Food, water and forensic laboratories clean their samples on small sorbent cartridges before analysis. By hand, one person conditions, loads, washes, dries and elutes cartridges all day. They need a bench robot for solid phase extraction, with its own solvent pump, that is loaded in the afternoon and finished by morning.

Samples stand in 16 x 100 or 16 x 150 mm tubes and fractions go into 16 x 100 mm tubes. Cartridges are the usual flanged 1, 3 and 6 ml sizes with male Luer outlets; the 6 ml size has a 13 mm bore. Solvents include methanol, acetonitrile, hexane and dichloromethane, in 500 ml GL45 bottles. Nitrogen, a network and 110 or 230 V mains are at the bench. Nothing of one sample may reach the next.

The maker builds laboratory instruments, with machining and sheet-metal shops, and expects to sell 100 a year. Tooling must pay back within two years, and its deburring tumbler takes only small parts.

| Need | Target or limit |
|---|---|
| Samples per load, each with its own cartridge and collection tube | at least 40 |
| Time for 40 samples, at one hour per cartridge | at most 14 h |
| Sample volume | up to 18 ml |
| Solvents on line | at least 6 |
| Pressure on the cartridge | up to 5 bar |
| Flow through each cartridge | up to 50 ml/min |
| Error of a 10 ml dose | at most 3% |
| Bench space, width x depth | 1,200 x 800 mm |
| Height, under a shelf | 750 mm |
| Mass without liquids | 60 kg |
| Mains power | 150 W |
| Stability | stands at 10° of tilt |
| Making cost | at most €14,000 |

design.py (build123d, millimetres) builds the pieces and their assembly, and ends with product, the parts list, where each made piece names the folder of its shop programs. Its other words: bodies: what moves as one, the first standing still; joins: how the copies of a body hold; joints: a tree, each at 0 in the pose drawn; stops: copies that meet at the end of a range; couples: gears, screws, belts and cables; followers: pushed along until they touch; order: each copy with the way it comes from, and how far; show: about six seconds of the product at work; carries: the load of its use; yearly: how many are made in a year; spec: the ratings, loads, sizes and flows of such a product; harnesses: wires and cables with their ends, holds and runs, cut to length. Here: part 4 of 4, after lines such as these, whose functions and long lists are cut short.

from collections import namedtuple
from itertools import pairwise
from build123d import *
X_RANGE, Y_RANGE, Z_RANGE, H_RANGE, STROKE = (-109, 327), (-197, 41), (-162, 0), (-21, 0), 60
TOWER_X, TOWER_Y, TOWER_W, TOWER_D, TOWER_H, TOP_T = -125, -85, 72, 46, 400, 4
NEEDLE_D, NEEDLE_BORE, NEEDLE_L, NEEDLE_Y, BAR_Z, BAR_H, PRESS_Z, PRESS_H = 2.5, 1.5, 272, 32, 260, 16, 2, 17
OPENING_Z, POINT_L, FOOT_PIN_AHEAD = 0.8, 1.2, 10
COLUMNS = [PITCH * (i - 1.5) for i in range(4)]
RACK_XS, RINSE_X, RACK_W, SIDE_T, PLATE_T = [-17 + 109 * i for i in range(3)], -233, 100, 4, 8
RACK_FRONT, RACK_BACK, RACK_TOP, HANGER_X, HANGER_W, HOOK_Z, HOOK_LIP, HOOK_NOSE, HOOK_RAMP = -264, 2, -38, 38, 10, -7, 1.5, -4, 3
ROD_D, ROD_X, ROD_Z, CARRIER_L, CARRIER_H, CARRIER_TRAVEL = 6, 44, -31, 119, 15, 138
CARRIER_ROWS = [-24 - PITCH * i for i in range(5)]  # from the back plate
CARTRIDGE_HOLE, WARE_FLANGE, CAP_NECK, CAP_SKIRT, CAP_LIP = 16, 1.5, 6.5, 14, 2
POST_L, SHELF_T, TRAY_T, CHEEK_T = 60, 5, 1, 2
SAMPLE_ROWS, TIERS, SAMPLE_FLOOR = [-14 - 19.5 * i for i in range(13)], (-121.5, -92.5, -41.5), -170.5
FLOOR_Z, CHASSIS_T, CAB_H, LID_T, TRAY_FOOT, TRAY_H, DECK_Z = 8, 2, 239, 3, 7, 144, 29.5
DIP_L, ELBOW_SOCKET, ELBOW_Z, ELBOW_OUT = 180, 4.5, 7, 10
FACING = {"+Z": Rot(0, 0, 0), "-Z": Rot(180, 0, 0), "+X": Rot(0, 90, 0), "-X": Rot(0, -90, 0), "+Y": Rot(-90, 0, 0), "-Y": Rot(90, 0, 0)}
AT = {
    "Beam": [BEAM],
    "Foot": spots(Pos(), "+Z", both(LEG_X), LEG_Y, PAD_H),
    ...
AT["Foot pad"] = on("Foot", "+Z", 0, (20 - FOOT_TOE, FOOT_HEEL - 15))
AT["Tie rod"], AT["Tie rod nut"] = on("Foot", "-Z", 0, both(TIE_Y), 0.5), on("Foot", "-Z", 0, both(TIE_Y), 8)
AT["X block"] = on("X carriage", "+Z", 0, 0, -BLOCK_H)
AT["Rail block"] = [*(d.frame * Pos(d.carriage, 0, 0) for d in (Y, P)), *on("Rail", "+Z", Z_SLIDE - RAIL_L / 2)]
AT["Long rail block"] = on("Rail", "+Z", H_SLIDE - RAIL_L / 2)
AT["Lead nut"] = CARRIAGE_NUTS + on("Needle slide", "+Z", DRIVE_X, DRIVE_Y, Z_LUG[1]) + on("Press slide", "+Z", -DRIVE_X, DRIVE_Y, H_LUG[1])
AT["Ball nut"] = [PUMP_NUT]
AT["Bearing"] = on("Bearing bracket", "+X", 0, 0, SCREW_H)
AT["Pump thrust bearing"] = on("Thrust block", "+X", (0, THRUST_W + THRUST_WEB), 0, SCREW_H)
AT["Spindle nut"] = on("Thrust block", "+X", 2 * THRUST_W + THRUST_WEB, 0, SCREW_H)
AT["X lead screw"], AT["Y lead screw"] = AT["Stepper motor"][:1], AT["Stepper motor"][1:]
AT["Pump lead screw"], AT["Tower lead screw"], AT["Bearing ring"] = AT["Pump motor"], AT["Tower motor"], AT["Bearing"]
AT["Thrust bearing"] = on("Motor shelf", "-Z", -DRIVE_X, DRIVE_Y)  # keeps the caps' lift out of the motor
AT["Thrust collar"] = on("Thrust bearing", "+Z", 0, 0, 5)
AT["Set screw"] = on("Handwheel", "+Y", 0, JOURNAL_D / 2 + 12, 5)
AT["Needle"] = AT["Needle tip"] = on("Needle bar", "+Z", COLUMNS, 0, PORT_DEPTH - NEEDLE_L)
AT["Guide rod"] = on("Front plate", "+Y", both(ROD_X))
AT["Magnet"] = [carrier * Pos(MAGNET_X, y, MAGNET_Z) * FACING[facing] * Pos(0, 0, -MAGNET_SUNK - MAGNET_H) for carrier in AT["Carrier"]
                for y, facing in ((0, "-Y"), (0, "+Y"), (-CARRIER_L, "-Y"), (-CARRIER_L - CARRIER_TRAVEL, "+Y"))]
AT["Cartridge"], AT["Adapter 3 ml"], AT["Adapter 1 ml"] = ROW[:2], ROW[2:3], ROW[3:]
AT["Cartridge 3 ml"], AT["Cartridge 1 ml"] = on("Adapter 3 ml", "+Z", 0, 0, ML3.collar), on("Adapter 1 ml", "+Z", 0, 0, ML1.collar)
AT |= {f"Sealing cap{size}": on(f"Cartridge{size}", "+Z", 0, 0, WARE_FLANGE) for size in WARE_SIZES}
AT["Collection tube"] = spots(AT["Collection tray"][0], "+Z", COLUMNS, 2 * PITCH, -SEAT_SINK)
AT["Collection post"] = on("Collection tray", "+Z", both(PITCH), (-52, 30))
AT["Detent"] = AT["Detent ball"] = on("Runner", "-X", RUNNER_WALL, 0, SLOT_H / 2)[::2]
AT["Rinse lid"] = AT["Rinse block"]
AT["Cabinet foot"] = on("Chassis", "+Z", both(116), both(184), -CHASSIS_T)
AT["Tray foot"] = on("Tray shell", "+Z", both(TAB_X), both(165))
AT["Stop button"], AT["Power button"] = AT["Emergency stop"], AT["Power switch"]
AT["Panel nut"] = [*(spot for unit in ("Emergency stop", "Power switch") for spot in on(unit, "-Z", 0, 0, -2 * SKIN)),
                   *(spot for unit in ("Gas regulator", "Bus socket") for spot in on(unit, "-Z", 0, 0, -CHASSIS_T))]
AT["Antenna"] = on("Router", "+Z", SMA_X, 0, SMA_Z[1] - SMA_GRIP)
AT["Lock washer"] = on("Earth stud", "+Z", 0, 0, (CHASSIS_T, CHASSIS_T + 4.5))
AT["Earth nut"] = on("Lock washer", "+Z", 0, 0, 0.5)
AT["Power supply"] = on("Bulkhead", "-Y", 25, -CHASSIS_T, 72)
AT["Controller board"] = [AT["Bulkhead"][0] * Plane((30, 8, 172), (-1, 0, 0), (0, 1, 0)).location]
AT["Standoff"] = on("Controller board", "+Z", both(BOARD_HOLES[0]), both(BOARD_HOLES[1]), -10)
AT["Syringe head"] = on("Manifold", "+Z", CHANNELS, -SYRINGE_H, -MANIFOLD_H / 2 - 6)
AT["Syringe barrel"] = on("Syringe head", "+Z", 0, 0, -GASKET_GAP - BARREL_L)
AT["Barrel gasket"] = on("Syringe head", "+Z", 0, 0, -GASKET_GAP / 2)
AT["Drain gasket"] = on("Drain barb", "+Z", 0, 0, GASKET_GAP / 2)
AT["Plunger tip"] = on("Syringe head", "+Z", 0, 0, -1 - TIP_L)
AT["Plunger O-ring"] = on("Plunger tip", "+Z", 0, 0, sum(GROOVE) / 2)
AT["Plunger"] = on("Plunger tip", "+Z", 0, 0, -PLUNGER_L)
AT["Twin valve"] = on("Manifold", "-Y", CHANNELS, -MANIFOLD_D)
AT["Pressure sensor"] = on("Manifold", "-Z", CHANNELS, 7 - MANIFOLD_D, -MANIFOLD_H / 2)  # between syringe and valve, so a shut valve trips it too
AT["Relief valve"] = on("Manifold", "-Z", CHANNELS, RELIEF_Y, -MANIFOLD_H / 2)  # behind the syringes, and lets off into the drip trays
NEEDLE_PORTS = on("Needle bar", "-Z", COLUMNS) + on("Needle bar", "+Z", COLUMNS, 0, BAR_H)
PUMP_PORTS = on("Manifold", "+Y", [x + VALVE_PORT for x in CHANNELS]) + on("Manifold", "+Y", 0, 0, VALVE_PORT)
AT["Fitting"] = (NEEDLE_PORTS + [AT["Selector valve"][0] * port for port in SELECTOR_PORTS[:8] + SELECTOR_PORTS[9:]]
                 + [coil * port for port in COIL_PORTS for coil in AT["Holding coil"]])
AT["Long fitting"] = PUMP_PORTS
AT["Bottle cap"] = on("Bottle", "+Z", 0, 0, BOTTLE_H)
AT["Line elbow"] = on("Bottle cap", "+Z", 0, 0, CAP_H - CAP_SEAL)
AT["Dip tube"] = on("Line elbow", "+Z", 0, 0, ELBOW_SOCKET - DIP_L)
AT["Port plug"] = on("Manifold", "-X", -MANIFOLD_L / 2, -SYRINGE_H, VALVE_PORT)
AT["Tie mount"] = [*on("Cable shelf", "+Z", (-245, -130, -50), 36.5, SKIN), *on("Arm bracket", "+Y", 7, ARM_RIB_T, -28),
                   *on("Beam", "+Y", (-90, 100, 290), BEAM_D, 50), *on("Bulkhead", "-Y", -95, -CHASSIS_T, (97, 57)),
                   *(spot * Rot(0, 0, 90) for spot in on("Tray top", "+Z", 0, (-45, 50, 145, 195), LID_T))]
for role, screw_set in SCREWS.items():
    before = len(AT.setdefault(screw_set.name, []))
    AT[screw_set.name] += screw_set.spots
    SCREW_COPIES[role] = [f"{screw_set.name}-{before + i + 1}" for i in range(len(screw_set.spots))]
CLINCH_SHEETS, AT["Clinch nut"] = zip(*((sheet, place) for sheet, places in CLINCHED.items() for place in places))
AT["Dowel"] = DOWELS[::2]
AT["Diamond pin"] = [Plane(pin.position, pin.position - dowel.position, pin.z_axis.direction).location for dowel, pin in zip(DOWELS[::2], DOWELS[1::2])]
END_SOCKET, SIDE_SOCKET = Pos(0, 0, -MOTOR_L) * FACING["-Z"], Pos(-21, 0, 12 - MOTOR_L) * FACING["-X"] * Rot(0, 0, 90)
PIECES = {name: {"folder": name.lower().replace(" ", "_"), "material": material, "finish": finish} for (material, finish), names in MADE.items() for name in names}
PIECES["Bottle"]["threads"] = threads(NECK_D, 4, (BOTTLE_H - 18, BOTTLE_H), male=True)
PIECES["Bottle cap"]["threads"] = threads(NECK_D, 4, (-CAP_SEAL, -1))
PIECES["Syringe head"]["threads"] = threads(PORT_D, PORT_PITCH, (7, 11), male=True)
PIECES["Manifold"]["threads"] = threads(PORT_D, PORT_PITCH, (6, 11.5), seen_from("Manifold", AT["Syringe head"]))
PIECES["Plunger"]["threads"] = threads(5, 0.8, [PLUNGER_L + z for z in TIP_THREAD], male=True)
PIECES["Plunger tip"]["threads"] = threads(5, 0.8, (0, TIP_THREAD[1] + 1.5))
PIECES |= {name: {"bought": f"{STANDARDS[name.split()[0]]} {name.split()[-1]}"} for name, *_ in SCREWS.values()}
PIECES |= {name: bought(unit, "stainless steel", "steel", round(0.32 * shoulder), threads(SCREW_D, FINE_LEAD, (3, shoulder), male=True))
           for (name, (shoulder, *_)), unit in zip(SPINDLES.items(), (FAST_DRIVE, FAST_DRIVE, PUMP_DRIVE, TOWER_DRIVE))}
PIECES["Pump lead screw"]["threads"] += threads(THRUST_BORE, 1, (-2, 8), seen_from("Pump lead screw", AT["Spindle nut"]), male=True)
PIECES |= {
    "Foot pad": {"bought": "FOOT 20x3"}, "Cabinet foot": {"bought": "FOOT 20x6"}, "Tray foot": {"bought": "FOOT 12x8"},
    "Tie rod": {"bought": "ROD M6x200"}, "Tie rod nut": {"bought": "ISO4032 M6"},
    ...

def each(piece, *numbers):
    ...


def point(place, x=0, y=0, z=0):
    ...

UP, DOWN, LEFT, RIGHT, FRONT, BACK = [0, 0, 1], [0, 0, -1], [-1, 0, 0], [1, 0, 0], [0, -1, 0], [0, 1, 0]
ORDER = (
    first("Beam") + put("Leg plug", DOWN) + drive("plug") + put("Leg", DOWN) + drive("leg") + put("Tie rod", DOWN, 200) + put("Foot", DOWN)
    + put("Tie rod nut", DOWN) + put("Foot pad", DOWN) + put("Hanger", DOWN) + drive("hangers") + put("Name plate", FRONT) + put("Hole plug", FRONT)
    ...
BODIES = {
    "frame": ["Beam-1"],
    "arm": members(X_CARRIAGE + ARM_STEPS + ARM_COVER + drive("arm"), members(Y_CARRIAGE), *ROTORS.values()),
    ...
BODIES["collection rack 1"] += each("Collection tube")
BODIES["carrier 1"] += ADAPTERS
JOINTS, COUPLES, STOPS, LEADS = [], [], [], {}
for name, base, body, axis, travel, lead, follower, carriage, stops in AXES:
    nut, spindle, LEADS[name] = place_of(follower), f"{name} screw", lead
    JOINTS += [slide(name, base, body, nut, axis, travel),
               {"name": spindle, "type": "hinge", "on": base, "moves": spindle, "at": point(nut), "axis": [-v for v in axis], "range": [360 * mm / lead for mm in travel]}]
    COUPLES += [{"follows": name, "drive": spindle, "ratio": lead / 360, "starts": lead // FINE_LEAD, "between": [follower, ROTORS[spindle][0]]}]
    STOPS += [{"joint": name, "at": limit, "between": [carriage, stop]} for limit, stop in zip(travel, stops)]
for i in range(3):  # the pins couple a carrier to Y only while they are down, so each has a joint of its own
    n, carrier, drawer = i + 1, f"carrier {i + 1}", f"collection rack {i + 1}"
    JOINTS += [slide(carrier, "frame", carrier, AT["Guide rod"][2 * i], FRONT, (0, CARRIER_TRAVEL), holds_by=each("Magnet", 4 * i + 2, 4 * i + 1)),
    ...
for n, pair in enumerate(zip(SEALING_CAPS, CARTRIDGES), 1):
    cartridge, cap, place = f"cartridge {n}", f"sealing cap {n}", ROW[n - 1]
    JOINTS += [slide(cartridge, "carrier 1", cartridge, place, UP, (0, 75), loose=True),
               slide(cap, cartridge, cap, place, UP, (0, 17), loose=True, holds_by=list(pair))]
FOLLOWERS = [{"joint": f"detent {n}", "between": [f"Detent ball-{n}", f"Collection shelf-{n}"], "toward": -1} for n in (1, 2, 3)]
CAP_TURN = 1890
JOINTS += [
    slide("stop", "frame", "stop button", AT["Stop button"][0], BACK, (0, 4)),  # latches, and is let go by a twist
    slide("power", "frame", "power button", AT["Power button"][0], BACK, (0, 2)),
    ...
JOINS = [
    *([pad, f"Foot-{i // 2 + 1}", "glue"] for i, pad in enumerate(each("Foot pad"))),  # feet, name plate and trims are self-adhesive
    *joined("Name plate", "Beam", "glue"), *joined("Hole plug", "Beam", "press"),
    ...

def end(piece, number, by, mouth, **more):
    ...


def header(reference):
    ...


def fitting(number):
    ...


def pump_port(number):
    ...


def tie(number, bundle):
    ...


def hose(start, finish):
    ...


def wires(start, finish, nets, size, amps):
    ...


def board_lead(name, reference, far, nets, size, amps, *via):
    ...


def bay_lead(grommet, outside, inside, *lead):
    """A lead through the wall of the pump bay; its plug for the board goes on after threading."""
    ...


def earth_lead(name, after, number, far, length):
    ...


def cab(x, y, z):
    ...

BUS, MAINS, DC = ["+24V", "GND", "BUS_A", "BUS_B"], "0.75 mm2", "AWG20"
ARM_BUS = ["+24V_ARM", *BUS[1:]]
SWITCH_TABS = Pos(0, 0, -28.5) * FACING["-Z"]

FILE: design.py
HARNESSES = [
    {"name": "Mains", "after": "@bulkhead",
     "ends": {"inlet": end("Mains inlet", 1, "spade 4.8", Pos(0, -2, -22.5) * FACING["-Z"], pitch=14),
              "earth": end("Mains inlet", 1, "spade 4.8", Pos(0, -6, -22.5) * FACING["-Z"]),
              "stud": end("Earth stud", 1, "ring M4", Pos(0, 0, CHASSIS_T + 3.7), out=DOWN, row=FRONT),
              "supply": end("Power supply", 1, "ferrule", Pos(-79.5, 25, 10) * FACING["-X"], row=DOWN, pitch=9.5)},
     "holds": {"fork": {"at": cab(-108, 122, 205), "along": FRONT}, "tie": tie(8, 5)},
     "runs": [["inlet", 53, "fork"], ["earth", 54, "fork"], ["stud", 100, cab(-87, 182, 192), "fork"], ["fork", 185, cab(-124, 47, 140), cab(-121, 15, 108), "tie", 37, "supply"]],
     "wires": [["L", "inlet.1", "supply.1", f"{MAINS} brown", 1.2], ["N", "inlet.2", "supply.2", f"{MAINS} blue", 1.2],
               ["PE", "earth.1", "stud.1", f"{MAINS} green-yellow"], ["PE", "stud.1", "supply.3", f"{MAINS} green-yellow"]]},
    {"name": "24 V", "after": "@shell",
     "ends": {"supply": end("Power supply", 1, "ferrule", Pos(-79.5, -15, 10) * FACING["-X"], row=DOWN, pitch=9.5), "board": header("J1"),
              "stop": end("Emergency stop", 1, "spade 2.8", SWITCH_TABS, pitch=8), "power": end("Power switch", 1, "spade 2.8", SWITCH_TABS, pitch=8)},
     "holds": {"tie": tie(9, 3.4), "side": {"at": cab(-116, 12, 65), "along": LEFT}, "front": {"at": cab(-6, -113, 50), "along": FRONT}},
     "runs": [["supply", 37, "tie", 22, "side", 185, cab(-126, 32, 72), cab(-56, 66, 135), "board"],
              ["side", 195, cab(-121, -13, 58), cab(-26, -73, 50), "front", 60, "stop"], ["front", 60, "power"]],
     "wires": [["VIN", "supply.1", "stop.1", f"{DC} red", 3], ["VIN", "stop.2", "power.2", f"{DC} red", 3], ["VIN", "power.1", "board.1", f"{DC} red", 3],
               ["GND", "supply.2", "board.2", f"{DC} black", 3]]},
    earth_lead("Shell earth", "@shell", 1, ("Earth tab", 3), 100), earth_lead("Lid earth", "@shell", 2, ("Lid earth tab", 1), 290),
    board_lead("Bus socket", "J2", end("Bus socket", 1, "lead", Pos(0, 0, -14) * FACING["-Z"], pitch=2), ARM_BUS, "AWG24", 1.4, 220, cab(-72, 70, 115)),
    board_lead("Selector", "J3", end("Selector valve", 1, "JST XH 4", Pos(0, 0, -75) * FACING["-Z"]), BUS, "AWG24", 0.3, 165, cab(-70, 66, 155)),
    board_lead("Router", "J4", end("Router", 1, "JST XH 4", Pos(0, 0, -70) * FACING["-Z"]), ["+24V", "GND", "RX", "TX"], "AWG24", 0.1, 230, cab(-72, 68, 65)),
    bay_lead(9, 50, 65, "Pump", "J5", end("Pump motor", 1, "JST XH 4", SIDE_SOCKET), BUS, "AWG24", 0.5),
    *(bay_lead(n, 45, 26, f"Valve {n}", f"J{10 + n}", end("Twin valve", n, "JST XH 3", Pos(0, 0, 34)), ["+24V", f"COIL{2 * n - 1}", f"COIL{2 * n}"], "AWG26", 0.2) for n in range(1, 5)),
    *(bay_lead(4 + n, 50, 80, f"Pressure {n}", f"J{20 + n}", end("Pressure sensor", n, "lead", Pos(0, 0, 22), pitch=1.5), ["+5V", "GND", f"P{n}"], "AWG26", 0.01) for n in range(1, 5)),
    {"name": "Feed", "ends": {"selector": fitting(18), "pump": pump_port(5)}, "runs": [["selector", 225, cab(-66, 275, 190), cab(5, 260, 250), "pump"]], "cables": [hose("selector", "pump")]},
    *({"name": f"Coil {n}", "ends": {"pump": pump_port(n), "coil": fitting(18 + n)}, "runs": [["pump", length, cab(*via), "coil"]], "cables": [hose("pump", "coil")]}
      for n, (length, via) in enumerate(((190, (-8, 295, 165)), (120, (3, 290, 222)), (155, (66, 295, 200)), (235, (90, 285, 120))), 1)),
    {"name": "Gas", "ends": {"regulator": end("Gas regulator", 1, "fitting", Pos(0, -22, 16) * FACING["-Y"]), "selector": fitting(17)},
     "runs": [["regulator", 85, cab(-121, 257, 118), "selector"]], "cables": [hose("regulator", "selector")]},
    {"name": "Solvents",
     "ends": {f"bottle {n}": end("Line elbow", n, "fitting", Pos(0, ELBOW_OUT, ELBOW_Z) * FACING["+Y"]) for n in range(1, 9)} | {f"port {n}": fitting(8 + n) for n in range(1, 9)},
     "holds": {f"tie {n}": tie(9 + n, bundle) for n, bundle in enumerate((5, 6, 7.4, 7.4), 1)}
     | {"rear": {"at": cab(0, 237, 365), "along": DOWN}, "fan": {"at": cab(-72, 285, 210), "along": DOWN}},
     "runs": [*([f"bottle {n + side}", 270, f"tie {n}"] for n in (1, 2, 3) for side in (0, 4)), *([f"bottle {n}", 305, "rear"] for n in (4, 8)),
              ["tie 1", 100, "tie 2", 100, "tie 3", 52, "tie 4", 70, "rear", 195, "fan"],
              *(["fan", length, f"port {n}"] for n, length in enumerate((100, 90, 80, 75, 75, 85, 90, 100), 1))],
     "cables": [hose(f"bottle {n}", f"port {n}") for n in range(1, 9)]},
    {"name": "Arm", "after": "@cabinet",
     "ends": {"bus": end("Bus socket", 1, "M12 4", Pos(0, 0, 14)),
              **{axis: end(motor, n, "JST XH 4", END_SOCKET, fitted_in_place=True, keyed="any drive takes any plug")
                 for axis, motor, n in (("x", "Stepper motor", 1), ("y", "Stepper motor", 2), ("z", "Tower motor", 1), ("h", "Tower motor", 2))},
              **{f"coil {n}": fitting(22 + n) for n in range(1, 5)}, **{f"needle {n}": fitting(4 + n) for n in range(1, 5)}},
     "holds": {"fork": {"at": cab(135, 300, 175), "along": [0.7, -0.5, 0.5]}, **{f"tie {n}": tie(n, 7 if n < 5 else 3.4) for n in range(1, 8)},
               "root": {"at": [-196, 96, 385], "along": [0.3, -0.67, 0.68]},
               "gland": {"by": "Conduit gland-1", "at": point(AT["Conduit gland"][0], z=10), "along": UP},
               "elbow": {"by": "Conduit elbow-1", "at": point(AT["Conduit elbow"][0], 0, 28, 16), "along": FRONT},
               "head": {"at": point(AT["Conduit elbow"][0], z=-10), "along": DOWN},
               **{f"grommet {n}": {"by": f"Grommet-{n}", "at": point(place, z=-3), "along": BACK} for n, place in enumerate(AT["Grommet"], 1)}},
     "runs": [{"via": ["bus", 315, cab(0, 345, 80), "fork"], "cover": "sleeve"}, *([f"coil {n}", length, "fork"] for n, length in enumerate((135, 110, 110, 175), 1)),
              {"via": ["fork", 175, "tie 1", 120, "tie 2", 85, "tie 3", 410, [-10, 146, 224], [40, 144, 275], [-10, 144, 326], "tie 4"], "cover": "braid"},
              ["tie 2", 100, "tie 5", 200, "tie 6", 200, "tie 7", 105, [322, 112, 285], "x"],
              ["tie 4", 154, [-235, 162, 350], [-205, 138, 374], "root", 42, "gland"], ["root", 33, "y"],
              {"via": ["gland", 480, [-185, 125, 490], [-165, 178, 580], [-150, 120, 625], [-130, 0, 634], "elbow"], "cover": "conduit 10"},
              ["elbow", 51, point(AT["Conduit elbow"][0], 0, 3.8, 12.2), "head"], ["head", 45, "z"], ["head", 45, "h"],
              *(["head", 44, f"grommet {n}", 275, [TOWER_X + x, 0, 590], [TOWER_X + x, 20, 545], [TOWER_X + x, -35, 535], f"needle {n}"] for n, x in enumerate(COLUMNS, 1))],
     "wires": [wire for pair, amps in zip(pairwise(["bus", "x", "y", "z", "h"]), (1.4, 0.9, 0.4, 0.2)) for wire in wires(*pair, ARM_BUS, "AWG26 flex", amps)],
     "cables": [hose(f"coil {n}", f"needle {n}") for n in range(1, 5)]},
]

def move(seconds, carrier=None, **mm):
    turns = {f"{name} screw": round(360 * value / LEADS[name]) for name, value in mm.items()}
    return {"move": turns | ({} if carrier is None else {"carrier 1": carrier}), "seconds": seconds}


AT_SAMPLES, AT_CARTRIDGES = (y - TOWER_Y - NEEDLE_Y for y in (SAMPLE_ROWS[0], RACK_BACK + CARRIER_ROWS[0]))
ON_CAPS, IN_CAPS, IN_SAMPLES, IN_WELLS = -17, -36, -111.5, -161.5
SHOW = [
    move(0.3, Y=AT_SAMPLES), move(0.5, Z=IN_SAMPLES), move(0.3, pump=STROKE), move(0.5, Z=0),  # draws four samples of 10 ml into the lines and coils, which hold 19
    move(0.6, X=RACK_XS[0] - TOWER_X, Y=AT_CARTRIDGES), move(0.2, H=ON_CAPS), move(0.2, Z=IN_CAPS), move(0.3, pump=0),  # loads them above the trough
    move(0.8, CARRIER_TRAVEL, Y=AT_CARTRIDGES - CARRIER_TRAVEL, pump=STROKE), move(0.4, pump=0),  # fills with solvent, elutes into the tubes
    move(0.7, 0, Y=AT_CARTRIDGES), move(0.2, Z=0), move(0.2, H=0),
    move(0.7, X=RINSE_X - TOWER_X, Y=0, pump=STROKE), move(0.5, Z=IN_WELLS), move(0.3, pump=0), move(0.5, Z=0), move(0.4, X=0),  # rinses the needles
]


def act(name, joint, grip, at, hold, by, *curve, source="worked"):
    return {"act": name, "joint": joint, "from": curve[0][0], "to": curve[-1][0], "grip": f"{grip}-1", "at": point(AT[grip][0], *at), "hold": f"{hold}-1",
            "by": by, "curve": [list(pair) for pair in curve], "source": source}


ACTS = [
    act("screw cap open", "bottle cap", "Bottle cap", (0, 0, -8), "Bottle", [["Bottle cap-1", "Bottle-1"]], (0, 0), (5, 1000), (40, 40), (CAP_TURN, 5), source="usual values"),
    act("lift", "bottle", "Bottle cap", (0, 0, -8), "Tray top", [], (0, 4), (125, 4)),
    {"act": "tube from hole", "mate": "16x100", "from": 0, "to": 80, "grip": "Sample tube-1", "at": point(AT["Sample tube"][0], z=92), "hold": "Sample shelf-3",
     "curve": [[0, 0.15], [80, 0.15]], "source": "worked"},
    act("drawer", "collection rack 1", "Collection shelf", (0, -62, SHELF_T / 2), "Left side plate", ["the bought ball detent", ["Collection shelf-1", "Runner-1"]],
        (0, 0), (1, 5), (3, 2), (82, 2), (85, 0.4), (140, 0.4)),
    act("draw the carrier forward", "carrier 1", "Carrier", (0, -CARRIER_L, 0), "Front plate", each("Magnet", 2, 3),
        (0, 5), (2, 1.3), (8, 0.3), (CARRIER_TRAVEL - 8, 0.3), (CARRIER_TRAVEL - 2, -0.7), (CARRIER_TRAVEL, -4.4)),
    act("cartridge from hole", "cartridge 1", "Cartridge", (0, 0, 1), "Carrier", [], (0, 0.05), (75, 0.05)),
    act("push cap", "sealing cap 1", "Sealing cap", (0, 0, CAP_NECK), "Cartridge", [["Sealing cap-1", "Cartridge-1"]], (17, 0), (10, 0), (9, 22), (8, 17), (0, 17)),
    act("key press", "power", "Power button", (0, 0, 3), "Cabinet shell", ["the switch's spring and latch"], (0, 1.5), (1.5, 4), (1.7, 3), (2, 5), source="usual values"),
    act("strike the emergency stop", "stop", "Stop button", (0, 0, 20), "Cabinet shell", ["the switch's spring and latch"], (0, 4), (2.5, 15), (3, 6), (4, 10), source="usual values"),
]

BAR = 10  # the pump; the cartridges bear 5.5
SPEC = {
    "size": [1000, 625, 640], "grams": 49000,
    "volts": 230, "watts": 120, "bar": BAR, "range_c": [5, 40], "acts": ACTS,
    "mates": [["Sample shelf-3", "16x100 hole"], ["Collection shelf-1", "16x100 hole"], ["Bottle-1", "GL45 neck"], ["Bottle cap-1", "GL45 cap"],
              ["Manifold-1", "1/4-28 port"], ["Cartridge-1", "luer male"]],
    "wetted": [f"{piece}-1" for piece in ("Bottle", "Dip tube", "Manifold", "Syringe head", "Syringe barrel", "Plunger tip", "Plunger O-ring",
                                         "Barrel gasket", "Line elbow", "Holding coil", "Needle bar", "Needle", "Sealing cap", "Trough", "Rinse block")],
    "meets": ["water", "ethanol", "methanol", "acetonitrile", "ethyl acetate", "hexane", "dichloromethane"],
    "work": [{"drive": "pump screw", "by": "motor", "out": "pump", "travel": STROKE, "newtons": 710, "rated": 500},  # four channels at 10 bar, and their seals; rated in N mm
             {"drive": "H screw", "by": "motor", "out": "H", "travel": -H_RANGE[0], "newtons": 80, "rated": 120},
             {"drive": "Z screw", "by": "motor", "out": "Z", "travel": -Z_RANGE[0], "newtons": 40, "rated": 120}],
    "loads": [{"in": "Syringe barrel-1", "bar": BAR}, {"on": "Plunger yoke-1", "newtons": 670, "way": DOWN},
              {"on": "Carrier-1", "newtons": 290, "way": DOWN}, {"on": "Press foot-1", "newtons": 290, "way": UP}],  # four cartridges at 5.5
    "flows": [{"of": "water", "bar": BAR, "in": point(AT["Syringe head"][0], z=1), "out": point(PUMP_PORTS[0], z=14), "bore": 1},
              {"of": "water", "bar": BAR, "in": point(NEEDLE_PORTS[4], z=14), "out": point(AT["Needle"][0], z=OPENING_Z), "bore": 0.8}],
}

product = {
    "name": "Automated solid phase extraction system",
    "yearly": 100,
    "pieces": PIECES, "bodies": BODIES, "joins": JOINS, "joints": JOINTS, "couples": COUPLES, "followers": FOLLOWERS, "stops": STOPS,
    "order": ORDER, "harnesses": HARNESSES, "show": SHOW, "spec": SPEC,
    "carries": [{"on": ["Tray deck-1"], "newtons": 50}, {"on": ["Sample floor-1"], "newtons": 20}],
}
